Hand-over after the visit to the moulding shop

The customer runs injection moulding machines with take-out robots. He needs a small pneumatic sprue gripper with serrated jaws. It reaches into the open mould, closes on the sprue, pulls the runner out and drops it over the granulator. We expect to sell 1,500 a year as a middle-priced product.

**What it handles**
- Sprues 3 to 8 mm thick, with runners up to 0.3 kg, still at up to 120 °C on the surface.
- 64 N from both jaws together on a 6 mm sprue held 15 mm past the end of the body, at 6 bar.
- The mould may hold the sprue up to 1.5 mm off the gripper's centre. The gripper must take it there.
- Jaws that reach at least 45 mm past the body and open at least 35 mm at the tips, to clear the runner's branches.

**Room**
- At most 140 mm long with the hose fitting, 60 mm wide with the jaws open, and 17 mm thick with the hose at the mounting end.
- At most 80 g, because several hang on one robot arm.

**What it fits**
- A 10 mm gripper clamp, or a 10.2 mm hole in a 6 mm bracket, by an M10 x 1 shank.
- Alternatively a plate with two M4 screws 16 mm apart and one M6 screw on the centre line, 27.2 mm nearer the jaws.
- One 6 x 4 mm air hose from a 3/2 valve, with filtered air at 6 bar as a rule and 8 bar at most. M5 connection at the mounting end or on the front. Venting must open the jaws.
- The customer's own round 4 mm cylinder switches, to tell a held sprue from a miss.

**Duty**
- Closed within 0.1 s.
- Three million strokes between overhauls, in plastic dust.
- Worn gripping faces changed in his own workshop.

The designer's answer:

**What the brief settles first**

The hard pair is 64 N of grip inside 17 mm of thickness. The M6 screw on the centre line also claims the middle of the body. Three load cases follow:
- Grip: 6 mm sprue, 15 mm past the body, 6 bar.
- Strength: 8 bar with the sprue at the tips, which bends the fingers most.
- Pivots: 8 bar with the sprue at the jaw roots.

**1. Swinging fingers, not sliding jaws**

Parallel jaws need 17.5 mm of travel each to open 35 mm. With an 8 mm piston on each side, the body becomes 2 x 25.5 = 51 mm wide. Even half hollow, the extra width over a 29.5 mm body adds 21.5 x 16 x 44 x 0.5 x 0.0027 = 20 g, which breaks the 80 g limit. A finger on a pivot multiplies the stroke instead. The piston pushes about 17 mm above the pivot and the last tooth lies 62.5 mm below it. A stroke of 5.8 mm turns the finger 19° and opens 42 mm between the last teeth.

**2. Two pistons across the body**

One piston along the axis would have to reach the fingers through the M6 screw. Two opposed pistons in one cross bore, 17 mm below the top face, stay clear of it. Air enters between them and each pushes a finger's tail outward.

The bore is 13 mm. At 6 bar a piston gives 0.6 x 133 mm² x 0.94 = 75 N after seal drag. A 12 mm bore would give 64 N. With a spring to suit, that is (64 x 17.3 - 237) / 25 x 2 = 70 N of grip before friction, but only an estimated 63 N greased and 55 N dry, 9 N too little. In a body 16 mm thick, 13 mm leaves walls of 1.5 mm, and 1.06 mm beside the switch groove, stressed there to 0.8 x 6.5 / 1.06 = 4.9 MPa at 8 bar.

**3. Fingers that are not linked**

Gearing the fingers together would pull an off-centre sprue to the middle, and the teeth would mesh where the M6 screw passes. Left free, each finger can go 1° past centre before its shoulder meets the body's end. A 3 mm sprue at the first tooth may then stand 1.5 + 13.5 x sin 1° = 1.7 mm off centre. An 8 mm sprue is limited by the open jaws instead: standing 1.5 mm off centre, it fits from about 8.5 mm past the body outwards.

The price is paid when the gripper lies on its side. The runner can sag until the upper finger reaches its stop, 4.1 mm off centre with a 6 mm sprue at the tips.

**4. One spring opens both fingers**

A compression spring runs through a 7 mm cross hole below the pivots and sits in a pocket in each finger. It is 1 mm music wire, 6 mm outside, 20 active coils, 37 mm free. At 4.08 N/mm it gives 28.6 N open (30 mm) and 45 N closed (25.9 mm). That puts 28.6 x 5.5 / 18.2 = 8.6 N on each piston at the open end, where it is weakest. Seal drag is estimated at 2 to 7.6 N; a spring 36.5 mm free would set only 8 N against it.

Closed, the shear stress is 1.31 x 8 x 45.3 x 5 / π = 756 MPa, and the tilt of the seats raises it to an estimated 905 MPa, so the wire is shot-peened for the stroke count. The spring is slender and bows as it closes. The greased hole guides it, but rubs it; if the stroke test shows wear, the hole must be hard-anodised.

**5. Finger shape and strength**

The tail arches over the bridge of metal between bore and fork, so the bore stays whole. The bridge's outer edge is also the open stop. The crown that the piston pushes bears 0.5 mm below the bore's axis when closed and 1.2 mm above it when open, so the piston is hardly tilted.

At 8 bar the tip load is 100 x 16.5 / 64.5 = 26 N, ignoring the spring. The weakest section is at the spring pocket, a channel about 7 mm deep with side walls of 0.7 mm. There 26 N x 55.5 mm over a section modulus of about 14.5 mm³ gives 100 MPa, before the notch effect. Aluminium 7075-T6 yields near 500 MPa. Fatigue isn't shown: each stroke swings the stress by ±50 MPa, against a handbook 159 MPa for smooth bar, and the factors for notch and anodising have to be worked out.

Each finger turns on a 3 mm hardened dowel. With the sprue at the first tooth the dowel carries about 100 + 109 + 40 = 249 N (piston, sprue, spring). Over 3 x 7.2 mm that is 12 MPa; whether the greased eye lasts at that without a bush has to be tested.

**6. Pads that grip hot plastic**

Silicone tolerates the 120 °C sprue. Each pad has 32 round-topped teeth, 0.7 mm high. Three studs button it into the finger, so there is no glue to fail and a worn pad can be cut out and replaced.

On a 6 mm sprue lying across the jaws 25 mm below the pivots, the faces lean 7°. Staying put needs friction of only 0.12. Close to the roots an 8 mm sprue needs about 0.27, so thick sprues are better held further out.

**7. Air and switches**

Air runs through the hose barb and a 2.5 mm drilling in the shank to the middle of the bore. A spare M5 port on the front carries a plug; barb and plug can change places. A 0.3 mm boss on each piston keeps the chamber open when both are home. There are no cables on the gripper itself.

Each piston holds a magnet, and a groove across the back takes a switch from each end. Free fingers need one switch per piston. Empty jaws leave both pistons within 0.3 mm of closed, while a 6 mm sprue at the tips holds one at least 0.8 mm short.

**How each piece is made, at 1,500 grippers a year**
- Body: aluminium 6061-T6, turned from bar with its shank, milled from four sides, anodised. A casting would still need the bore, pin holes and threads machined.
- Fingers: milled from flat 7075-T6 bar, anodised. The profile is cut in one direction, and the stud holes and spring pocket are drilled afterwards.
- Pads: transfer-moulded silicone. The mould opens along the studs.
- Pistons: turned acetal, with lands, groove and magnet seat cut in one chucking.
- Spring: coiled, ends ground, peened.
- Bought: lip seals 10 x 13 x 2.1, magnets 6 x 3, dowels 3 m6 x 16, M5 plug, M10 x 1 lock nut, M5 barb and washer.

**Order of assembly**
1. Snap a magnet into each piston so that the two attract, and fit the greased seals.
2. Push one piston into each end of the greased bore, boss first.
3. Pull each pad's studs through its finger by their tails, and trim the tails.
4. Fit the first finger and press in its dowel.
5. Slide in the spring, hold the second finger against it and press in the second dowel.
6. Fit the plug, lock nut, washer and barb.
7. Test for leaks at 8 bar, then measure opening and grip.

For service, the dowels drive out through the body. That frees fingers, spring and pistons.

**Check against the brief**

| Target | Verdict |
|---|---|
| Grip 64 N | To be tested. (75 x 17.3 - 249) / 25 x 2 = 84 N before friction at pivot and crown. Friction leaves an estimated 90 % of it greased and 79 % dry, or 76 N and 66 N, which must still be measured. Each extra bar adds about 17 N |
| Sprues 3 to 8 mm | Met; the pads close fully, and open to 9.9 mm at the first teeth |
| Payload 0.3 kg | To be tested. At the tips each jaw gives about 14 N; at friction 0.5 they hold 14 N against a weight of 2.9 N. That leaves 11 N for the robot's acceleration and the pull out of the mould, which the customer must state |
| Sprue 1.5 mm off centre | Met for thin sprues, 1.7 mm at the worst place; an 8 mm sprue must be taken at least 8.5 mm past the body |
| Reach 45 mm, opening 35 mm | Met, 54 and 42 mm |
| 140 x 60 x 17 mm | Met, about 124 x 52 x 16 mm |
| 80 g | Met by estimate, 70 g |
| Mountings, hose, M5 ports | Met: 15 mm of shank for 6 + 3 mm of bracket and nut; screw holes 16 and 27.2 mm apart; 4 mm barb; M5 at both places |
| Opens when vented | To be tested. The spring puts 8.6 N on each piston, against up to 7.6 N of drag from a dry seal and some friction at the pivot; if the jaws stick, the spring must be stronger, which costs grip |
| 8 bar | To be tested for leaks |
| Held or missed | To be tested. A 3 mm sprue at the very tips leaves a piston only 0.4 mm short, too close to the empty reading; grip it deeper, at a depth to be worked out from the switch's hysteresis |
| 0.1 s | To be tested; estimated 0.05 s for 1.5 cm³ of air |
| 120 °C | Pads met, as silicone stands about 200 °C; heat reaching the seals and the magnets (80 °C in the standard grade) to be tested |
| Three million strokes in dust | To be tested. The bore's mouths are open to the room; if dust wears the seals, each piston needs a wiper |
| Gripping faces changed on site | Met; new pads pull in by 16 mm tails, without glue |
| Middle price | Not costed; quotes are needed |

Loss of air drops the runner. That follows from opening on venting, and the robot's valve can't prevent it when the supply fails or the hose tears, so the fitting instructions must call for a fence round the robot's path, where a hot runner can fall. Whether the customer has one must be asked.

design.py (build123d, millimetres) builds the pieces and their assembly, and ends with product, the parts list, where each made piece names the folder of its shop programs. Its other words: bodies: what moves as one, the first standing still; joins: how the copies of a body hold; joints: a tree, each at 0 in the pose drawn; stops: copies that meet at the end of a range; followers: pushed along until they touch; springs: their two ends; order: each copy with the way it comes from, and how far; show: about six seconds of the product at work; stands: false if it is held, hung or bolted down; mounted: what a wall, door or bench holds; part_of: the larger machine; yearly: how many are made in a year; spec: the ratings, loads, sizes and flows of such a product; drives: what moves each axis; tools: tool points with their payload.

FILE: design.py
"""Pneumatic sprue gripper, single-acting, with long padded fingers.

Air enters between two pistons in a cross bore and drives them apart. Each piston pushes the tail of a finger
outward, so the tips close. A spring below the pivots opens the fingers again when the line is vented."""

import math

from build123d import *


# Body: a round bar with two flats. Its origin is the middle of the top face; each _DOWN is measured from there.
BODY_D = 29.5
BODY_T = 16  # over the flats
BODY_L = 44
FLAT_W = 24.5  # between the bevels of the long edges
END_R = 26  # the lower end is an arc with a flat middle
END_FLAT = 8
EDGE = 0.3  # edge break and lead-in
TOP = 97.9  # height of the top face above the floor

# Threaded shank M10 x 1 (ISO 261), for a 10 mm gripper clamp or a 10.2 mm hole in a bracket
SHANK_D = 10
SHANK_PITCH = 1
SHANK_L = 15
SHANK_CHAMFER = 0.8
RELIEF_D = 8.6
RELIEF_L = 1.5

# Two air ports M5 (ISO 261), one in the shank and a spare one in the front, and the drilling that joins them to the bore
PORT_D = 5
PORT_PITCH = 0.8
PORT_CORE = 4.2
PORT_MOUTH = 5.2
TOP_PORT_THREAD = 7
TOP_PORT_DEPTH = 9
FRONT_PORT_DOWN = 5
FRONT_PORT_THREAD = 5.7  # from the flat; it ends short of the airway
FRONT_PORT_DEPTH = 7  # to a flat floor, which just opens the airway and is the plug's seat on both sides of it
SPOT_D = 8.8
SPOT_DEPTH = 1.2
AIRWAY_D = 2.5
DRILL_POINT = 140

# Mounting holes: two for M4 screws, one for an M6 screw
MOUNT_D = 4.3
MOUNT_MOUTH = 5
MOUNT_PITCH = 16
MOUNT_DOWN = 4
CENTRE_HOLE_D = 6.5
CENTRE_HOLE_DOWN = 31.2
CENTRE_HOLE_MOUTH = 6.8

# Cylinder: one cross bore, H7 and Ra 0.4, greased for life. At each end a lead-in of about 20 degrees opens wider than the seal's lip.
# It follows the round side, so the bore is longest at its top and bottom, where the piston bears.
BORE_D = 13
BORE_DOWN = 17
MOUTH_D = 14
LEAD_L = 1.5

# It takes a switch from each end, one for each piston: empty jaws bring both pistons within 0.3 of closed, a 6 mm sprue holds one 0.8 short.
SWITCH_D = 4.2
SWITCH_DEPTH = 2.3  # of its axis under the flat
SWITCH_GAP = 2.5
SWITCH_DOWN = 9.2
RULE_MM = 12  # to each side
TICK_L = 1.2
LONG_TICK_L = 1.9
TICK_DEPTH = 0.15

# Forks for the fingers. The bridge between fork and bore keeps the bore whole, and is the fingers' open stop.
FORK_W = 8
FORK_DOWN = 26.5
FORK_FLOOR_X = 6
FORK_R = 2.6

# Pivots: hardened dowels 3 m6 (ISO 8734), tight in the body and free in the fingers
PIVOT_X = 10
PIVOT_DOWN = 34
PIN_D = 3
PIN_LEAD = 0.5
PIN_SEAT_D = 2.98  # reamed for a press fit
PIN_EYE_D = 3.04  # reamed for a running fit

# Finger, drawn closed about its pivot: x points away from the sprue, z towards the shank
OPEN = 19  # degrees from closed to open
OVERRUN = 1  # degrees past closed that one finger can go: enough to squeeze the pads, and it keeps shut jaws within 1.1 of the middle
FINGER_T = FORK_W - 0.2
JAW_X = -7.2  # the face that carries the pad
TIP_Z = -64.5
TIP_W = 2.1
SHOULDER_Z = -10.1  # meets the body's end at the end of the overrun, while the seal is still deep in the bore
NECK_X = -2
NOTCH_R = 1.8
HUB_R = 3.2
HUB_FILLET = 3.2
CORNER_R = 0.5
WAIST = (3.9, -8.3, 15)  # corners of the finger's back: x, z, radius
BOW = (11.6, 7.5, 12)
TAIL_HOLLOW = (9.5, 14.6, 10)
TAIL_END = (10.1, 17.9, CORNER_R)
ARCH_UP = 9  # from the pivot to the centre of the arch over the body's bridge, with the finger open
ARCH_R = 7
ARCH_END = 45  # the angle at which the arch runs into the underside of the nose
NOSE = (7.9, 16.5)  # centre of the crown on which the piston pushes: level with the bore's axis when a sprue is held
NOSE_R = 4
NOSE_START = 205
NOSE_SWEEP = 62
NOSE_FILLET = 0.8

# Return spring of shot-peened music wire with ground ends, between two deep seats in the fingers and guided by a greased cross hole in the body
# Open it gives 28.6 N, or 8.6 N on each piston; closed it is 25.9 long, 3.9 short of solid, and gives 45 N.
SPRING_D = 6
SPRING_WIRE = 1
SPRING_COILS = 20
SPRING_FREE = 37
SPRING_L = 30
SPRING_DROP = 5.5  # below the pivots
SPRING_SEAT_D = 6.4
SPRING_WAY_D = 7
SPRING_WAY_DOWN = PIVOT_DOWN + SPRING_DROP - 0.4  # in closing the seats sink 1.3 and tilt, and the spring's middle rises 0.8

# Pad, drawn about the middle of its back: teeth towards -x, studs towards +x
PAD_L = 53
PAD_T = 2.1
PAD_Z = TIP_Z + PAD_L / 2
PAD_R = 0.4
TEETH = 32
TOOTH_PITCH = 49 / (TEETH - 1)
TOOTH_H = 0.7
TOOTH_R = 0.5
TOOTH_ROOT = 1.3
TOOTH_W = 6.5

# Studs that button the pad into the finger, square to its back. Each is moulded with a long tail, by which its head
# is pulled through into a pocket; the tail is then cut off, and its stub just stands out of the finger's back.
STUDS = 3
STUD_START = 4.5  # along the back, from the tip
STUD_PITCH = 18
STUD_D = 2.5  # neck and hole
STUD_HEAD_D = 3.1
STUD_HEAD_L = 1.5  # also the depth of its pocket
STUD_POCKET_D = 3.4
STUD_LEAD_R = 2  # a ball-shaped lead-in on the jaw's side of each hole
STUD_TAIL_D = 1.8
STUD_TAIL_L = 16  # as moulded: 7 of it can be gripped behind the finger before the head enters its hole
STUD_STUB = 0.4

# Piston, drawn along z from its inner end, with a lip seal and a magnet for the switch; both lands stay in the bore
PISTON_D = BORE_D - 0.1
PISTON_L = 8
PISTON_NOSE_R = 0.5
BOSS_D = 7.5  # keeps the air chamber open when both pistons are home
BOSS_L = 0.3
GROOVE_D = 10
GROOVE_W = 2.5
GROOVE_Z = 2.6
MAGNET_D = 6
MAGNET_T = 3
MAGNET_SEAT_D = 6.15
MAGNET_SEAT_DEPTH = 5
MAGNET_LIP_D = 5.75  # the magnet snaps in behind it, turned so that the two magnets attract each other
MAGNET_LIP_RAMP = 0.45

# Lip seal 10 x 13 x 2.1, drawn free with its lips towards the air; bore and groove close them by 17 %
SEAL_H = 2.1
SEAL_HEEL_D = 12.8
SEAL_LIP_D = 13.2
SEAL_LIP_ID = 9.6  # stretched over the groove, it also swells the outer lip
SEAL_LIP_T = 0.45
SEAL_VEE = 1.1  # depth of the hollow between the lips

# Lock nut M10 x 1, loose as sold: on the robot it clamps the bracket against the body's top face
NUT_AF = 13
NUT_T = 3
NUT_UP = 6.5
NUT_TURN = 7

# Hose barb M5 for a 6 x 4 mm air hose: set with thread locker, and tightened an eighth of a turn onto its sealing washer
WASHER_D = 7.8
WASHER_T = 0.7
WASHER_SET = 0.6  # as the barb squeezes it
BARB_AF = 7
BARB_HEX_H = 2
BARB_THREAD_L = 4.5  # fits either port
BARB_HOSE = 4
BARB_D = 4.9
BARB_TIP_D = 3
BARB_NECK = 1.4
BARB_PITCH = 3.1
BARB_BORE = 2
BARB_TURN = 33

# Socket plug with thread sealant, sunk in the spare port and tightened until its dog point stands on the port's floor
PLUG_L = 5
PLUG_KEY = 2.5
PLUG_DOG_D = 3.5
PLUG_DOG_L = 1.25

# Supply and ratings
WORK_BAR = 6
MOST_BAR = 8
STROKE_SECONDS = 0.05
PAYLOAD_KG = 0.3
EFFICIENCY = 0.94  # the share of the air's force that the seal's friction leaves
GRIP_NEWTONS = 64  # both jaws together on a 6 mm sprue, at the working pressure
GRIP_ARM = 25  # from the pivots

ON_BASE = (Align.CENTER, Align.CENTER, Align.MIN)
HANGING = (Align.CENTER, Align.CENTER, Align.MAX)


def turned(point, degrees):
    """A point (x, z) turned about the pivot; a positive angle opens the finger."""
    c, s = math.cos(math.radians(degrees)), math.sin(math.radians(degrees))
    return point[0] * c - point[1] * s, point[0] * s + point[1] * c


def point_length(d, angle=DRILL_POINT):
    """Length of a drill's point."""
    return d / 2 / math.tan(math.radians(angle / 2))


BRIDGE_EDGE = (BODY_D / 2 - PIVOT_X, PIVOT_DOWN - BORE_DOWN - MOUTH_D / 2)  # from the pivot; the open finger's arch rests on it
ARCH = turned((BRIDGE_EDGE[0] - math.sqrt(ARCH_R**2 - (BRIDGE_EDGE[1] - ARCH_UP) ** 2), ARCH_UP), -OPEN)
PISTON_X = PIVOT_X + turned(NOSE, OPEN)[0] - NOSE_R - PISTON_L  # inner end of a piston that is home
STROKE = NOSE[0] - turned(NOSE, OPEN)[0]  # until the pads meet
FULL_STROKE = turned(NOSE, -OVERRUN)[0] - turned(NOSE, OPEN)[0]
MAGNET_LIP_Z = MAGNET_SEAT_DEPTH - MAGNET_T - MAGNET_LIP_RAMP / 3  # the ramp ends beside the magnet's chamfer
SPRING_SEAT = turned((SPRING_L / 2 - PIVOT_X, -SPRING_DROP), -OPEN)
SEAT_AXIS = turned((-1, 0), -OPEN)  # out of the seat, which is square to the spring when the finger is open
SEAT_FLOOR = Plane((SPRING_SEAT[0], 0, SPRING_SEAT[1]), x_dir=(0, 1, 0), z_dir=(SEAT_AXIS[0], 0, SEAT_AXIS[1]))
BACK_SLOPE = math.degrees(math.atan2(WAIST[0] - JAW_X - TIP_W, WAIST[1] - TIP_Z))  # of the finger's back against its jaw
BACK = Pos(JAW_X + TIP_W, 0, TIP_Z) * Rot(0, BACK_SLOPE, 0)  # x points out of the finger's back, z runs up it from the tip
STUD_PLACES = [BACK * Pos(0, 0, STUD_START + k * STUD_PITCH) * Rot(0, 90, 0) for k in range(STUDS)]  # on the back, z outward
STUD_DEPTHS = [(place.position.X - JAW_X) / math.cos(math.radians(BACK_SLOPE)) for place in STUD_PLACES]  # from the back to the jaw
STUD_LEADS = [place * Pos(0, 0, EDGE - depth - math.sqrt(STUD_LEAD_R**2 - STUD_D**2 / 4)) for place, depth in zip(STUD_PLACES, STUD_DEPTHS)]
FORK_EDGE_X = math.sqrt(BODY_D**2 - FORK_W**2) / 2
END_CENTRE_Z = math.sqrt(END_R**2 - (END_FLAT / 2) ** 2) - BODY_L
TICKS = [(x, LONG_TICK_L if x % 5 == 0 else TICK_L) for x in range(-RULE_MM, RULE_MM + 1)]
FRONT = Plane((0, -BODY_T / 2, 0), x_dir=(1, 0, 0), z_dir=(0, -1, 0))  # local y runs up
REAR = Plane((0, BODY_T / 2, 0), x_dir=(-1, 0, 0), z_dir=(0, 1, 0))
SIDES = [Plane((0, 0, 0), x_dir=(0, way, 0), z_dir=(way, 0, 0)) for way in (1, -1)]
THROUGH_HOLES = [  # x, down, diameter, mouth
    *[(way * MOUNT_PITCH / 2, MOUNT_DOWN, MOUNT_D, MOUNT_MOUTH) for way in (1, -1)],
    *[(way * PIVOT_X, PIVOT_DOWN, PIN_SEAT_D, PIN_SEAT_D + 2 * EDGE) for way in (1, -1)],
    (0, CENTRE_HOLE_DOWN, CENTRE_HOLE_D, CENTRE_HOLE_MOUTH),
]


def body_outline():
    """The body seen from the front, a little wider than the bar."""
    with BuildSketch() as outline:
        Rectangle(BODY_D + 2, BODY_L, align=(Align.CENTER, Align.MAX))
        with Locations((0, END_CENTRE_Z)):
            Circle(END_R, mode=Mode.INTERSECT)
        Rectangle(BODY_D + 2, -END_CENTRE_Z, align=(Align.CENTER, Align.MAX))
    return outline.sketch


def make_body():
    with BuildPart() as body:
        # Block: outline, round sides, bevels along the flats
        with BuildSketch(Plane.XZ):
            add(body_outline())
        extrude(amount=BODY_T / 2, both=True)
        chamfer([edge for face in body.faces().filter_by(Axis.Y) for edge in face.edges()], EDGE)
        Cylinder(BODY_D / 2, BODY_L, align=HANGING, mode=Mode.INTERSECT)
        with BuildSketch():
            RegularPolygon((FLAT_W + BODY_T) / 2, 4)
        extrude(amount=-BODY_L, mode=Mode.INTERSECT)

        # Shank with its thread relief
        with BuildSketch(Plane.XZ):
            flank = (SHANK_D - RELIEF_D) / 2
            Polygon((0, 0), (RELIEF_D / 2, 0), (RELIEF_D / 2, RELIEF_L), (SHANK_D / 2, RELIEF_L + flank), (SHANK_D / 2, SHANK_L - SHANK_CHAMFER),
                    (SHANK_D / 2 - SHANK_CHAMFER, SHANK_L), (0, SHANK_L), align=None)
        revolve(axis=Axis.Z)

        # Mounting and pivot holes, chamfered on both flats
        for x, down, d, mouth in THROUGH_HOLES:
            for face in (FRONT, REAR):
                with Locations(face * Pos(x, -down)):
                    CounterSinkHole(d / 2, mouth / 2, BODY_T, 90)

        # Top port, and the drilling down to the bore
        with Locations((0, 0, SHANK_L)):
            CounterSinkHole(PORT_D / 2, PORT_MOUTH / 2, TOP_PORT_THREAD, 90)
            Cylinder(PORT_CORE / 2, TOP_PORT_DEPTH, align=HANGING, mode=Mode.SUBTRACT)
            Cylinder(AIRWAY_D / 2, SHANK_L + BORE_DOWN, align=HANGING, mode=Mode.SUBTRACT)
        with Locations((0, 0, SHANK_L - TOP_PORT_DEPTH)):
            Cone(0, PORT_CORE / 2, point_length(PORT_CORE), align=HANGING, mode=Mode.SUBTRACT)

        # Spare port with its spot face and flat floor
        spot = FRONT * Pos(0, -FRONT_PORT_DOWN)
        with Locations(spot):
            Hole(SPOT_D / 2, SPOT_DEPTH)
            Cylinder(PORT_CORE / 2, FRONT_PORT_DEPTH, align=HANGING, mode=Mode.SUBTRACT)
        with Locations(spot * Pos(0, 0, -SPOT_DEPTH)):
            CounterSinkHole(PORT_D / 2, PORT_MOUTH / 2, FRONT_PORT_THREAD - SPOT_DEPTH, 90)

        # Cross bore with a lead-in round each mouth
        with Locations(SIDES[0] * Pos(0, -BORE_DOWN)):
            Cylinder(BORE_D / 2, 2 * BODY_D, mode=Mode.SUBTRACT)
        bore = body.faces().filter_by(GeomType.CYLINDER).sort_by_distance((0, 0, -BORE_DOWN - BORE_D / 2))[0]
        chamfer([edge for edge in bore.edges() if abs(edge.center().X) > BORE_D], LEAD_L, (MOUTH_D - BORE_D) / 2, reference=bore)

        # From each side: the fork with its lead-in, and the way for the spring
        for side in SIDES:
            with BuildSketch(side.offset(FORK_EDGE_X - EDGE)) as fork:
                with Locations((0, -FORK_DOWN)):
                    RectangleRounded(FORK_W, BODY_L, FORK_R, align=(Align.CENTER, Align.MAX))
            extrude(amount=FORK_FLOOR_X - FORK_EDGE_X + EDGE, mode=Mode.SUBTRACT)
            extrude(fork.sketch, amount=2, taper=-45, mode=Mode.SUBTRACT)
            with Locations(side * Pos(0, -SPRING_WAY_DOWN, FORK_FLOOR_X)):
                CounterSinkHole(SPRING_WAY_D / 2, SPRING_WAY_D / 2 + EDGE, FORK_FLOOR_X, 90)

        # Switch slot across the back
        with BuildSketch(Plane.YZ):
            with Locations((BODY_T / 2 - SWITCH_DEPTH, -SWITCH_DOWN)):
                Circle(SWITCH_D / 2)
                Rectangle(BODY_T, SWITCH_GAP, align=(Align.MIN, Align.CENTER))
        extrude(amount=BODY_D / 2, both=True, mode=Mode.SUBTRACT)

        # Ticks of the rule, engraved as vees
        for length in (TICK_L, LONG_TICK_L):
            with BuildSketch(Plane.XY.offset(-SWITCH_DOWN)):
                with Locations(*[(x, BODY_T / 2) for x, tick in TICKS if tick == length]):
                    RegularPolygon(TICK_DEPTH, 4)
            extrude(amount=-SWITCH_GAP / 2 - length, mode=Mode.SUBTRACT)
    return body.part


def finger_outline():
    """Jaw, hub and arched tail in one outline."""
    arch_start = math.degrees(math.asin((HUB_R - ARCH[1]) / ARCH_R))
    neck = (NECK_X, -math.sqrt(HUB_R**2 - NECK_X**2))
    corners = [(*neck, HUB_FILLET), (NECK_X, SHOULDER_Z, NOTCH_R), (JAW_X, SHOULDER_Z, CORNER_R), (JAW_X, TIP_Z, CORNER_R), (JAW_X + TIP_W, TIP_Z, CORNER_R),
               WAIST, BOW, TAIL_HOLLOW, TAIL_END]
    with BuildSketch() as outline:
        with BuildLine():
            arch = CenterArc(ARCH, ARCH_R, arch_start, ARCH_END - arch_start)
            nose = CenterArc(NOSE, NOSE_R, NOSE_START, -NOSE_SWEEP)
            Polyline(*[corner[:2] for corner in corners], nose @ 1)
            ThreePointArc(neck, (-HUB_R, 0), (0, HUB_R))
            Line((0, HUB_R), arch @ 0)
            Line(arch @ 1, nose @ 0)
        make_face()
        for x, z, radius in [*corners, *[((arch @ t).X, (arch @ t).Y, HUB_FILLET) for t in (0, 1)], *[((nose @ t).X, (nose @ t).Y, NOSE_FILLET) for t in (0, 1)]]:
            fillet(outline.vertices().sort_by_distance((x, z, 0))[0], radius)
    return outline.sketch


def make_finger():
    with BuildPart() as finger:
        with BuildSketch(Plane.XZ):
            add(finger_outline())
            Circle(PIN_EYE_D / 2, mode=Mode.SUBTRACT)
        extrude(amount=FINGER_T / 2, both=True)
        chamfer([edge for face in finger.faces().filter_by(Axis.Y) for edge in face.edges()], EDGE)

        # Holes for the pad's studs: a pocket for the head in the back, a lead-in in the jaw
        for place, depth in zip(STUD_PLACES, STUD_DEPTHS):
            with Locations(place):
                CounterBoreHole(STUD_D / 2, STUD_POCKET_D / 2, STUD_HEAD_L, depth)
        with Locations(*STUD_LEADS):
            Sphere(STUD_LEAD_R, mode=Mode.SUBTRACT)

        # Spring seat; it runs out under the hub, which leads the spring in
        with Locations(SEAT_FLOOR):
            Cylinder(SPRING_SEAT_D / 2, SPRING_L / 3, align=ON_BASE, mode=Mode.SUBTRACT)
    return finger.part


def tooth_outline():
    """One tooth: two flanks that run into a round crest."""
    rise = TOOTH_H - TOOTH_R
    slope = math.atan2(TOOTH_ROOT / 2, -rise) - math.acos(TOOTH_R / math.hypot(TOOTH_ROOT / 2, rise))
    x, z = -PAD_T - rise - TOOTH_R * math.cos(slope), TOOTH_R * math.sin(slope)
    with BuildSketch(mode=Mode.PRIVATE) as tooth:
        with BuildLine():
            Polyline((x, z), (-PAD_T, TOOTH_ROOT / 2), (-PAD_T, -TOOTH_ROOT / 2), (x, -z))
            ThreePointArc((x, -z), (-PAD_T - TOOTH_H, 0), (x, z))
        make_face()
    return tooth.sketch


def make_pad(tail=STUD_STUB):
    """The pad as fitted; with tail=STUD_TAIL_L, as it leaves the mould."""
    with BuildPart() as pad:
        with BuildSketch(Plane.YZ):
            RectangleRounded(FINGER_T, PAD_L, PAD_R)
        extrude(amount=-PAD_T)
        fillet(pad.faces().sort_by(Axis.X)[0].edges(), EDGE)

        # Round-topped teeth across the face
        with BuildSketch(Plane.XZ):
            with GridLocations(0, TOOTH_PITCH, 1, TEETH):
                add(tooth_outline())
        extrude(amount=TOOTH_W / 2, both=True)

        # Studs: neck, conical head and pull tail
        for place, depth in zip(STUD_PLACES, STUD_DEPTHS):
            with Locations(Pos(-JAW_X, 0, -PAD_Z) * place):
                Cylinder(STUD_TAIL_D / 2, tail, align=ON_BASE)
                Cone(STUD_HEAD_D / 2, STUD_TAIL_D / 2, STUD_HEAD_L, align=HANGING)
                with Locations((0, 0, -STUD_HEAD_L)):
                    Cylinder(STUD_D / 2, depth - STUD_HEAD_L + PAD_T / 2, align=HANGING)
    return pad.part


def make_piston():
    with BuildPart() as piston:
        with BuildSketch(Plane.XZ) as section:
            r, seat, lip = PISTON_D / 2, MAGNET_SEAT_D / 2, MAGNET_LIP_D / 2
            Polygon((0, MAGNET_SEAT_DEPTH), (seat, MAGNET_SEAT_DEPTH), (seat, MAGNET_LIP_Z + MAGNET_LIP_RAMP), (lip, MAGNET_LIP_Z), (lip, 2 * EDGE), (lip + EDGE, 0),
                    (BOSS_D / 2, 0), (BOSS_D / 2, BOSS_L), (r - EDGE, BOSS_L), (r, BOSS_L + EDGE), (r, PISTON_L), (0, PISTON_L), align=None)
            fillet(section.vertices().sort_by_distance((r, PISTON_L, 0))[0], PISTON_NOSE_R)
            with Locations((GROOVE_D / 2, GROOVE_Z)):
                Rectangle(r, GROOVE_W, align=(Align.MIN, Align.MIN), mode=Mode.SUBTRACT)
        revolve(axis=Axis.Z)
    return piston.part


def make_piston_seal():
    with BuildPart() as seal:
        with BuildSketch(Plane.XZ) as section:
            inner, outer, middle = SEAL_LIP_ID / 2, SEAL_LIP_D / 2, (SEAL_LIP_ID + SEAL_LIP_D) / 4
            Polygon((inner, EDGE), (inner + EDGE / 2, 0), (inner + SEAL_LIP_T, 0), (middle, SEAL_VEE), (outer - SEAL_LIP_T, 0), (outer - EDGE / 2, 0), (outer, EDGE),
                    (SEAL_HEEL_D / 2, SEAL_H), (GROOVE_D / 2, SEAL_H), align=None)
            fillet(section.vertices().sort_by_distance((middle, SEAL_VEE, 0))[0], 0.15)
        revolve(axis=Axis.Z)
    return seal.part


def make_magnet():
    with BuildPart() as magnet:
        Cylinder(MAGNET_D / 2, MAGNET_T, align=ON_BASE)
        chamfer(magnet.edges().filter_by(GeomType.CIRCLE), 0.2)
    return magnet.part


def make_return_spring():
    with BuildPart() as spring:
        with BuildSketch():
            Circle(SPRING_D / 2)
            Circle(SPRING_D / 2 - SPRING_WIRE, mode=Mode.SUBTRACT)
        extrude(amount=SPRING_L)
    return spring.part


def make_pivot_pin():
    with BuildPart() as pin:
        with Locations((0, 0, PIN_LEAD)):
            Cylinder(PIN_D / 2, BODY_T - PIN_LEAD, align=ON_BASE)
        fillet(pin.edges().sort_by(Axis.Z)[-1], 0.08 * PIN_D)
        Cone(PIN_D / 2 - PIN_LEAD * math.tan(math.radians(15)), PIN_D / 2, PIN_LEAD, align=ON_BASE)
    return pin.part


def make_lock_nut():
    r, face, corner = SHANK_D / 2, 0.49 * NUT_AF, 0.58 * NUT_AF
    rise = (corner - face) * math.tan(math.radians(30))
    with BuildPart() as nut:
        with BuildSketch(Plane.XZ):
            Polygon((r + EDGE, 0), (face, 0), (corner, rise), (corner, NUT_T - rise), (face, NUT_T), (r + EDGE, NUT_T), (r, NUT_T - EDGE), (r, EDGE), align=None)
        revolve(axis=Axis.Z)
        with BuildSketch():
            RegularPolygon(NUT_AF / 2, 6, major_radius=False)
        extrude(amount=NUT_T, mode=Mode.INTERSECT)
    return nut.part


def make_hose_barb():
    with BuildPart() as barb:
        with BuildSketch():
            RegularPolygon(BARB_AF / 2, 6, major_radius=False)
        extrude(amount=BARB_HEX_H)
        Cone(0.48 * BARB_AF + BARB_HEX_H / math.tan(math.radians(30)), 0.48 * BARB_AF, BARB_HEX_H, align=ON_BASE, mode=Mode.INTERSECT)
        Cylinder(PORT_D / 2, BARB_THREAD_L, align=HANGING)
        chamfer(barb.edges().group_by(Axis.Z)[0], 0.6 * PORT_PITCH)
        with Locations((0, 0, BARB_HEX_H)):
            Cylinder(BARB_HOSE / 2, BARB_NECK, align=ON_BASE)
        for k, end in enumerate((BARB_HOSE, BARB_TIP_D)):
            with Locations((0, 0, BARB_HEX_H + BARB_NECK + k * BARB_PITCH)):
                Cone(BARB_D / 2, end / 2, BARB_PITCH, align=ON_BASE)
        Hole(BARB_BORE / 2)
    return barb.part


def make_barb_washer():
    with BuildPart() as washer:
        with BuildSketch():
            Circle(WASHER_D / 2)
            Circle(PORT_D / 2, mode=Mode.SUBTRACT)
        extrude(amount=WASHER_T)
    return washer.part


def make_port_plug():
    with BuildPart() as plug:
        Cylinder(PORT_D / 2, PLUG_L - PLUG_DOG_L, align=HANGING)
        chamfer(plug.edges().filter_by(GeomType.CIRCLE), PORT_PITCH / 2)
        Cylinder(PLUG_DOG_D / 2, PLUG_L, align=HANGING)
        with BuildSketch():
            RegularPolygon(PLUG_KEY / 2, 6, major_radius=False)
        extrude(amount=-0.8 * PLUG_KEY, mode=Mode.SUBTRACT)
    return plug.part


if __name__ == "__main__":
    body, finger, pad, piston, seal, magnet, pin = make_body(), make_finger(), make_pad(), make_piston(), make_piston_seal(), make_magnet(), make_pivot_pin()
    top = Pos(0, 0, TOP)
    halves = [top, top * Rot(0, 0, 180)]  # right, left
    fingers = [half * Pos(PIVOT_X, 0, -PIVOT_DOWN) * Rot(0, -OPEN, 0) for half in halves]
    pistons = [half * Pos(PISTON_X, 0, -BORE_DOWN) * Rot(0, 90, 0) for half in halves]
    assembly = Compound(children=[
        top * body,  # Body-1
        *[place * finger for place in fingers],  # Finger
        *[place * Pos(JAW_X, 0, PAD_Z) * pad for place in fingers],  # Pad
        *[top * Pos(way * PIVOT_X, BODY_T / 2, -PIVOT_DOWN) * Rot(90, 0, 0) * pin for way in (1, -1)],  # Pivot pin
        *[place * piston for place in pistons],  # Piston
        *[place * Pos(0, 0, GROOVE_Z + GROOVE_W - SEAL_H) * seal for place in pistons],  # Piston seal
        *[place * Pos(0, 0, MAGNET_SEAT_DEPTH - MAGNET_T) * magnet for place in pistons],  # Magnet
        top * Pos(-SPRING_L / 2, 0, -PIVOT_DOWN - SPRING_DROP) * Rot(0, 90, 0) * make_return_spring(),  # Return spring-1
        top * Pos(0, FRONT_PORT_DEPTH - PLUG_L - BODY_T / 2, -FRONT_PORT_DOWN) * Rot(90, 0, 0) * make_port_plug(),  # Port plug-1
        top * Pos(0, 0, NUT_UP) * Rot(0, 0, NUT_TURN) * make_lock_nut(),  # Lock nut-1
        top * Pos(0, 0, SHANK_L) * make_barb_washer(),  # Barb washer-1
        top * Pos(0, 0, SHANK_L + WASHER_SET) * Rot(0, 0, BARB_TURN) * make_hose_barb(),  # Hose barb-1
    ])

NEWTONS_PER_BAR = EFFICIENCY * math.pi * BORE_D**2 / 4 / 10
PIVOT_Z, BORE_Z, SPRING_Z = TOP - PIVOT_DOWN, TOP - BORE_DOWN, TOP - PIVOT_DOWN - SPRING_DROP
BARB_TOP = TOP + SHANK_L + WASHER_SET + BARB_HEX_H + BARB_NECK + 2 * BARB_PITCH
JAW_NORMAL = turned((1, 0), OPEN)  # from the right pad into its finger
STUD_WAY = turned((1, 0), OPEN - BACK_SLOPE)  # along the right pad's studs
TIP_POINT = turned((JAW_X, TIP_Z + 2), OPEN)
GRIP_POINT = turned((JAW_X - PAD_T - TOOTH_H, PAD_Z - TOOTH_PITCH * (TEETH - 1) / 2), OPEN)  # the last tooth
TIP_NEWTONS = round(MOST_BAR * NEWTONS_PER_BAR * NOSE[1] / -TIP_Z)
HANDS = [("right", 1, 1), ("left", -1, 2)]  # name, side, number of its copies


def pistons_at(share):
    return {f"{hand} piston": share * STROKE for hand, _, _ in HANDS}


def fit_piston(hand, way, n):
    inner_end = {"from": [-way, 0, 0], "travel": 10}
    return [{"group": f"{hand} piston", "steps": [{"put": [f"Piston-{n}"]}, {"put": [f"Magnet-{n}"], **inner_end}, {"put": [f"Piston seal-{n}"], **inner_end}]},
            {"put": [f"@{hand} piston"], "from": [way, 0, 0], "travel": 20}]


def fit_finger(hand, way, n):
    return [{"group": f"{hand} finger", "steps": [{"put": [f"Finger-{n}"]}, {"put": [f"Pad-{n}"], "from": [-way * STUD_WAY[0], 0, -STUD_WAY[1]], "travel": 12}]},
            {"put": [f"@{hand} finger"], "from": [way, 0, 0], "travel": 15},
            {"put": [f"Pivot pin-{n}"], "from": [0, -1, 0], "travel": 20}]


product = {
    "name": "Pneumatic sprue gripper",
    "yearly": 1500,
    "pieces": {
        # Body and fingers are bead-blasted before they are anodised
        "Body": {"folder": "body", "material": "aluminium 6061-T6", "finish": "#9c8178 anodised aluminium", "threads": [
            {"male": True, "d": SHANK_D, "pitch": SHANK_PITCH, "from": [0, 0, RELIEF_L], "to": [0, 0, SHANK_L]},
            {"male": False, "d": PORT_D, "pitch": PORT_PITCH, "from": [0, 0, SHANK_L], "to": [0, 0, SHANK_L - TOP_PORT_THREAD]},
            {"male": False, "d": PORT_D, "pitch": PORT_PITCH, "from": [0, SPOT_DEPTH - BODY_T / 2, -FRONT_PORT_DOWN], "to": [0, FRONT_PORT_THREAD - BODY_T / 2, -FRONT_PORT_DOWN]}]},
        "Finger": {"folder": "finger", "material": "aluminium 7075-T6", "finish": "#745146 anodised aluminium"},
        "Pad": {"folder": "pad", "material": "silicone", "finish": "#0c2ec0 silicone"},
        "Piston": {"folder": "piston", "material": "acetal (POM)", "finish": "white plastic"},
        "Return spring": {"folder": "return_spring", "material": "spring steel", "finish": "blackened steel"},
        "Piston seal": {"bought": f"pneumatic lip seal {GROOVE_D} x {BORE_D} x {SEAL_H}, NBR U-cup, greased for life, 10 bar", "material": "rubber NBR", "finish": "black rubber", "grams": 0.13},
        "Magnet": {"bought": f"MAGNET {MAGNET_D}x{MAGNET_T}", "material": "neodymium magnet", "finish": "nickel"},
        "Pivot pin": {"bought": f"hardened dowel pin {PIN_D} m6 x {BODY_T}, steel, ISO 8734", "material": "hardened steel, 60 HRC", "finish": "ground steel", "grams": 0.88},
        "Port plug": {"bought": f"hexagon socket port plug M{PORT_D} x {PLUG_L} with dog point, steel, precoated with thread sealant, 10 bar", "material": "steel", "finish": "blackened steel", "grams": 0.57,
                      "threads": [{"male": True, "d": PORT_D, "pitch": PORT_PITCH, "from": [0, 0, 0], "to": [0, 0, PLUG_DOG_L - PLUG_L]}]},
        "Lock nut": {"bought": f"thin lock nut M{SHANK_D}x{SHANK_PITCH}, hexagon {NUT_AF}, {NUT_T} thick, nickel-plated brass", "material": "brass", "finish": "nickel", "grams": 1.7,
                     "threads": [{"male": False, "d": SHANK_D, "pitch": SHANK_PITCH, "from": [0, 0, 0], "to": [0, 0, NUT_T]}]},
        "Barb washer": {"bought": f"flat sealing washer {PORT_D} x {WASHER_D} x {WASHER_T}, red NBR 90 Shore A", "material": "rubber NBR", "finish": "#d0645c rubber", "grams": 0.03},
        "Hose barb": {"bought": f"miniature hose barb fitting M{PORT_D}, hose {BARB_HOSE} mm, straight, nickel-plated brass, 10 bar", "material": "brass", "finish": "nickel", "grams": 2.2,
                      "threads": [{"male": True, "d": PORT_D, "pitch": PORT_PITCH, "from": [0, 0, 0], "to": [0, 0, -BARB_THREAD_L]}]},
    },
    "bodies": {
        "body": ["Body-1"],
        **{f"{hand} finger": [f"Finger-{n}", f"Pad-{n}"] for hand, _, n in HANDS},
        **{f"{hand} piston": [f"Piston-{n}", f"Piston seal-{n}", f"Magnet-{n}"] for hand, _, n in HANDS},
    },
    "joins": [join for _, _, n in HANDS for join in ([f"Pivot pin-{n}", "Body-1", "press"], [f"Magnet-{n}", f"Piston-{n}", "snap"], [f"Pad-{n}", f"Finger-{n}", "snap"])],
    "joints": [
        *[{"name": f"{hand} finger", "type": "hinge", "on": "body", "moves": f"{hand} finger", "at": [way * PIVOT_X, 0, PIVOT_Z], "axis": [0, way, 0], "range": [0, OPEN + OVERRUN]}
          for hand, way, _ in HANDS],
        *[{"name": f"{hand} piston", "type": "slide", "on": "body", "moves": f"{hand} piston", "at": [way * PISTON_X, 0, BORE_Z], "axis": [way, 0, 0], "range": [0, FULL_STROKE]}
          for hand, way, _ in HANDS],
    ],
    "followers": [{"joint": f"{hand} finger", "between": [f"Finger-{n}", f"Piston-{n}"], "toward": -1} for hand, _, n in HANDS],
    "stops": [{"joint": f"{hand} finger", "at": end, "between": [f"Finger-{n}", "Body-1"]} for hand, _, n in HANDS for end in (0, OPEN + OVERRUN)],
    "springs": [{"copy": "Return spring-1", "from": ["left finger", [-SPRING_L / 2, 0, SPRING_Z]], "to": ["right finger", [SPRING_L / 2, 0, SPRING_Z]]}],
    # Supply: filtered air, 6 bar as a rule and 8 at most, 1.5 cm3 a stroke, from a 3/2 valve on the robot through a 6 x 4 hose onto the barb.
    # The one chamber feeds both pistons, and venting it opens the fingers. The gripper has no cable, board or sensor of its own.
    "drives": [{"joint": f"{hand} piston", "by": ["Body-1", f"Piston-{n}"], "rated": round(WORK_BAR * NEWTONS_PER_BAR), "peak": round(MOST_BAR * NEWTONS_PER_BAR),
                "speed": round(STROKE / STROKE_SECONDS), "brake": False} for hand, _, n in HANDS],
    # Both pads hold the runner; it is listed on one, which bears it all when the gripper lies on its side
    "tools": [{"on": "Pad-1", "at": [PIVOT_X + GRIP_POINT[0], 0, PIVOT_Z + GRIP_POINT[1]], "payload_kg": PAYLOAD_KG}],
    # Bore, seals, piston faces, crowns, pins and spring get NLGI 2 pneumatic grease as they go in. The studs are wetted with alcohol,
    # pulled home by their tails and trimmed. The second finger is held against the spring while its pin is pressed in.
    "order": [
        {"put": ["Body-1"]},
        *fit_piston(*HANDS[0]),
        *fit_piston(*HANDS[1]),
        *fit_finger(*HANDS[0]),
        {"put": ["Return spring-1"], "from": [-1, 0, 0], "travel": 30},
        *fit_finger(*HANDS[1]),
        {"put": ["Port plug-1"], "from": [0, -1, 0], "travel": 10},
        {"put": ["Lock nut-1"], "from": [0, 0, 1], "travel": 12},
        {"put": ["Barb washer-1"], "from": [0, 0, 1], "travel": 5},
        {"put": ["Hose barb-1"], "from": [0, 0, 1], "travel": 8},
    ],
    "show": [
        {"move": pistons_at(0.7), "seconds": 0.9},
        {"move": pistons_at(0.7), "seconds": 0.8},
        {"move": pistons_at(0), "seconds": 0.9},
        {"move": pistons_at(1), "seconds": 1.2},
        {"move": pistons_at(1), "seconds": 1},
        {"move": pistons_at(0), "seconds": 1.2},
    ],
    "spec": {
        "size": [52, BODY_T, 123],
        "grams": 70,
        "mates": [["Body-1", f"M{SHANK_D}x{SHANK_PITCH}"], ["Body-1", f"holes {MOUNT_PITCH}"]],
        "flows": [{"of": "air", "bar": MOST_BAR, "in": [0, 0, BARB_TOP - 1], "out": [0, 0, BORE_Z + (BORE_D + BOSS_D) / 4], "bore": BARB_BORE}],
        "work": [{"drive": f"{hand} piston", "by": "fluid", "out": f"{hand} finger", "travel": OPEN + OVERRUN, "newtons": GRIP_NEWTONS / 2 * GRIP_ARM,
                  "rated": round(WORK_BAR * NEWTONS_PER_BAR)} for hand, _, _ in HANDS],
        "loads": [{"in": "Body-1", "bar": MOST_BAR},
                  *[{"on": f"Finger-{n}", "newtons": TIP_NEWTONS, "way": [way * JAW_NORMAL[0], 0, JAW_NORMAL[1]],
                     "at": [way * (PIVOT_X + TIP_POINT[0]), 0, PIVOT_Z + TIP_POINT[1]]} for _, way, n in HANDS]],
    },
    "part_of": "take-out robot of an injection moulding machine",
    "stands": False,
    "mounted": ["Body-1"],
}
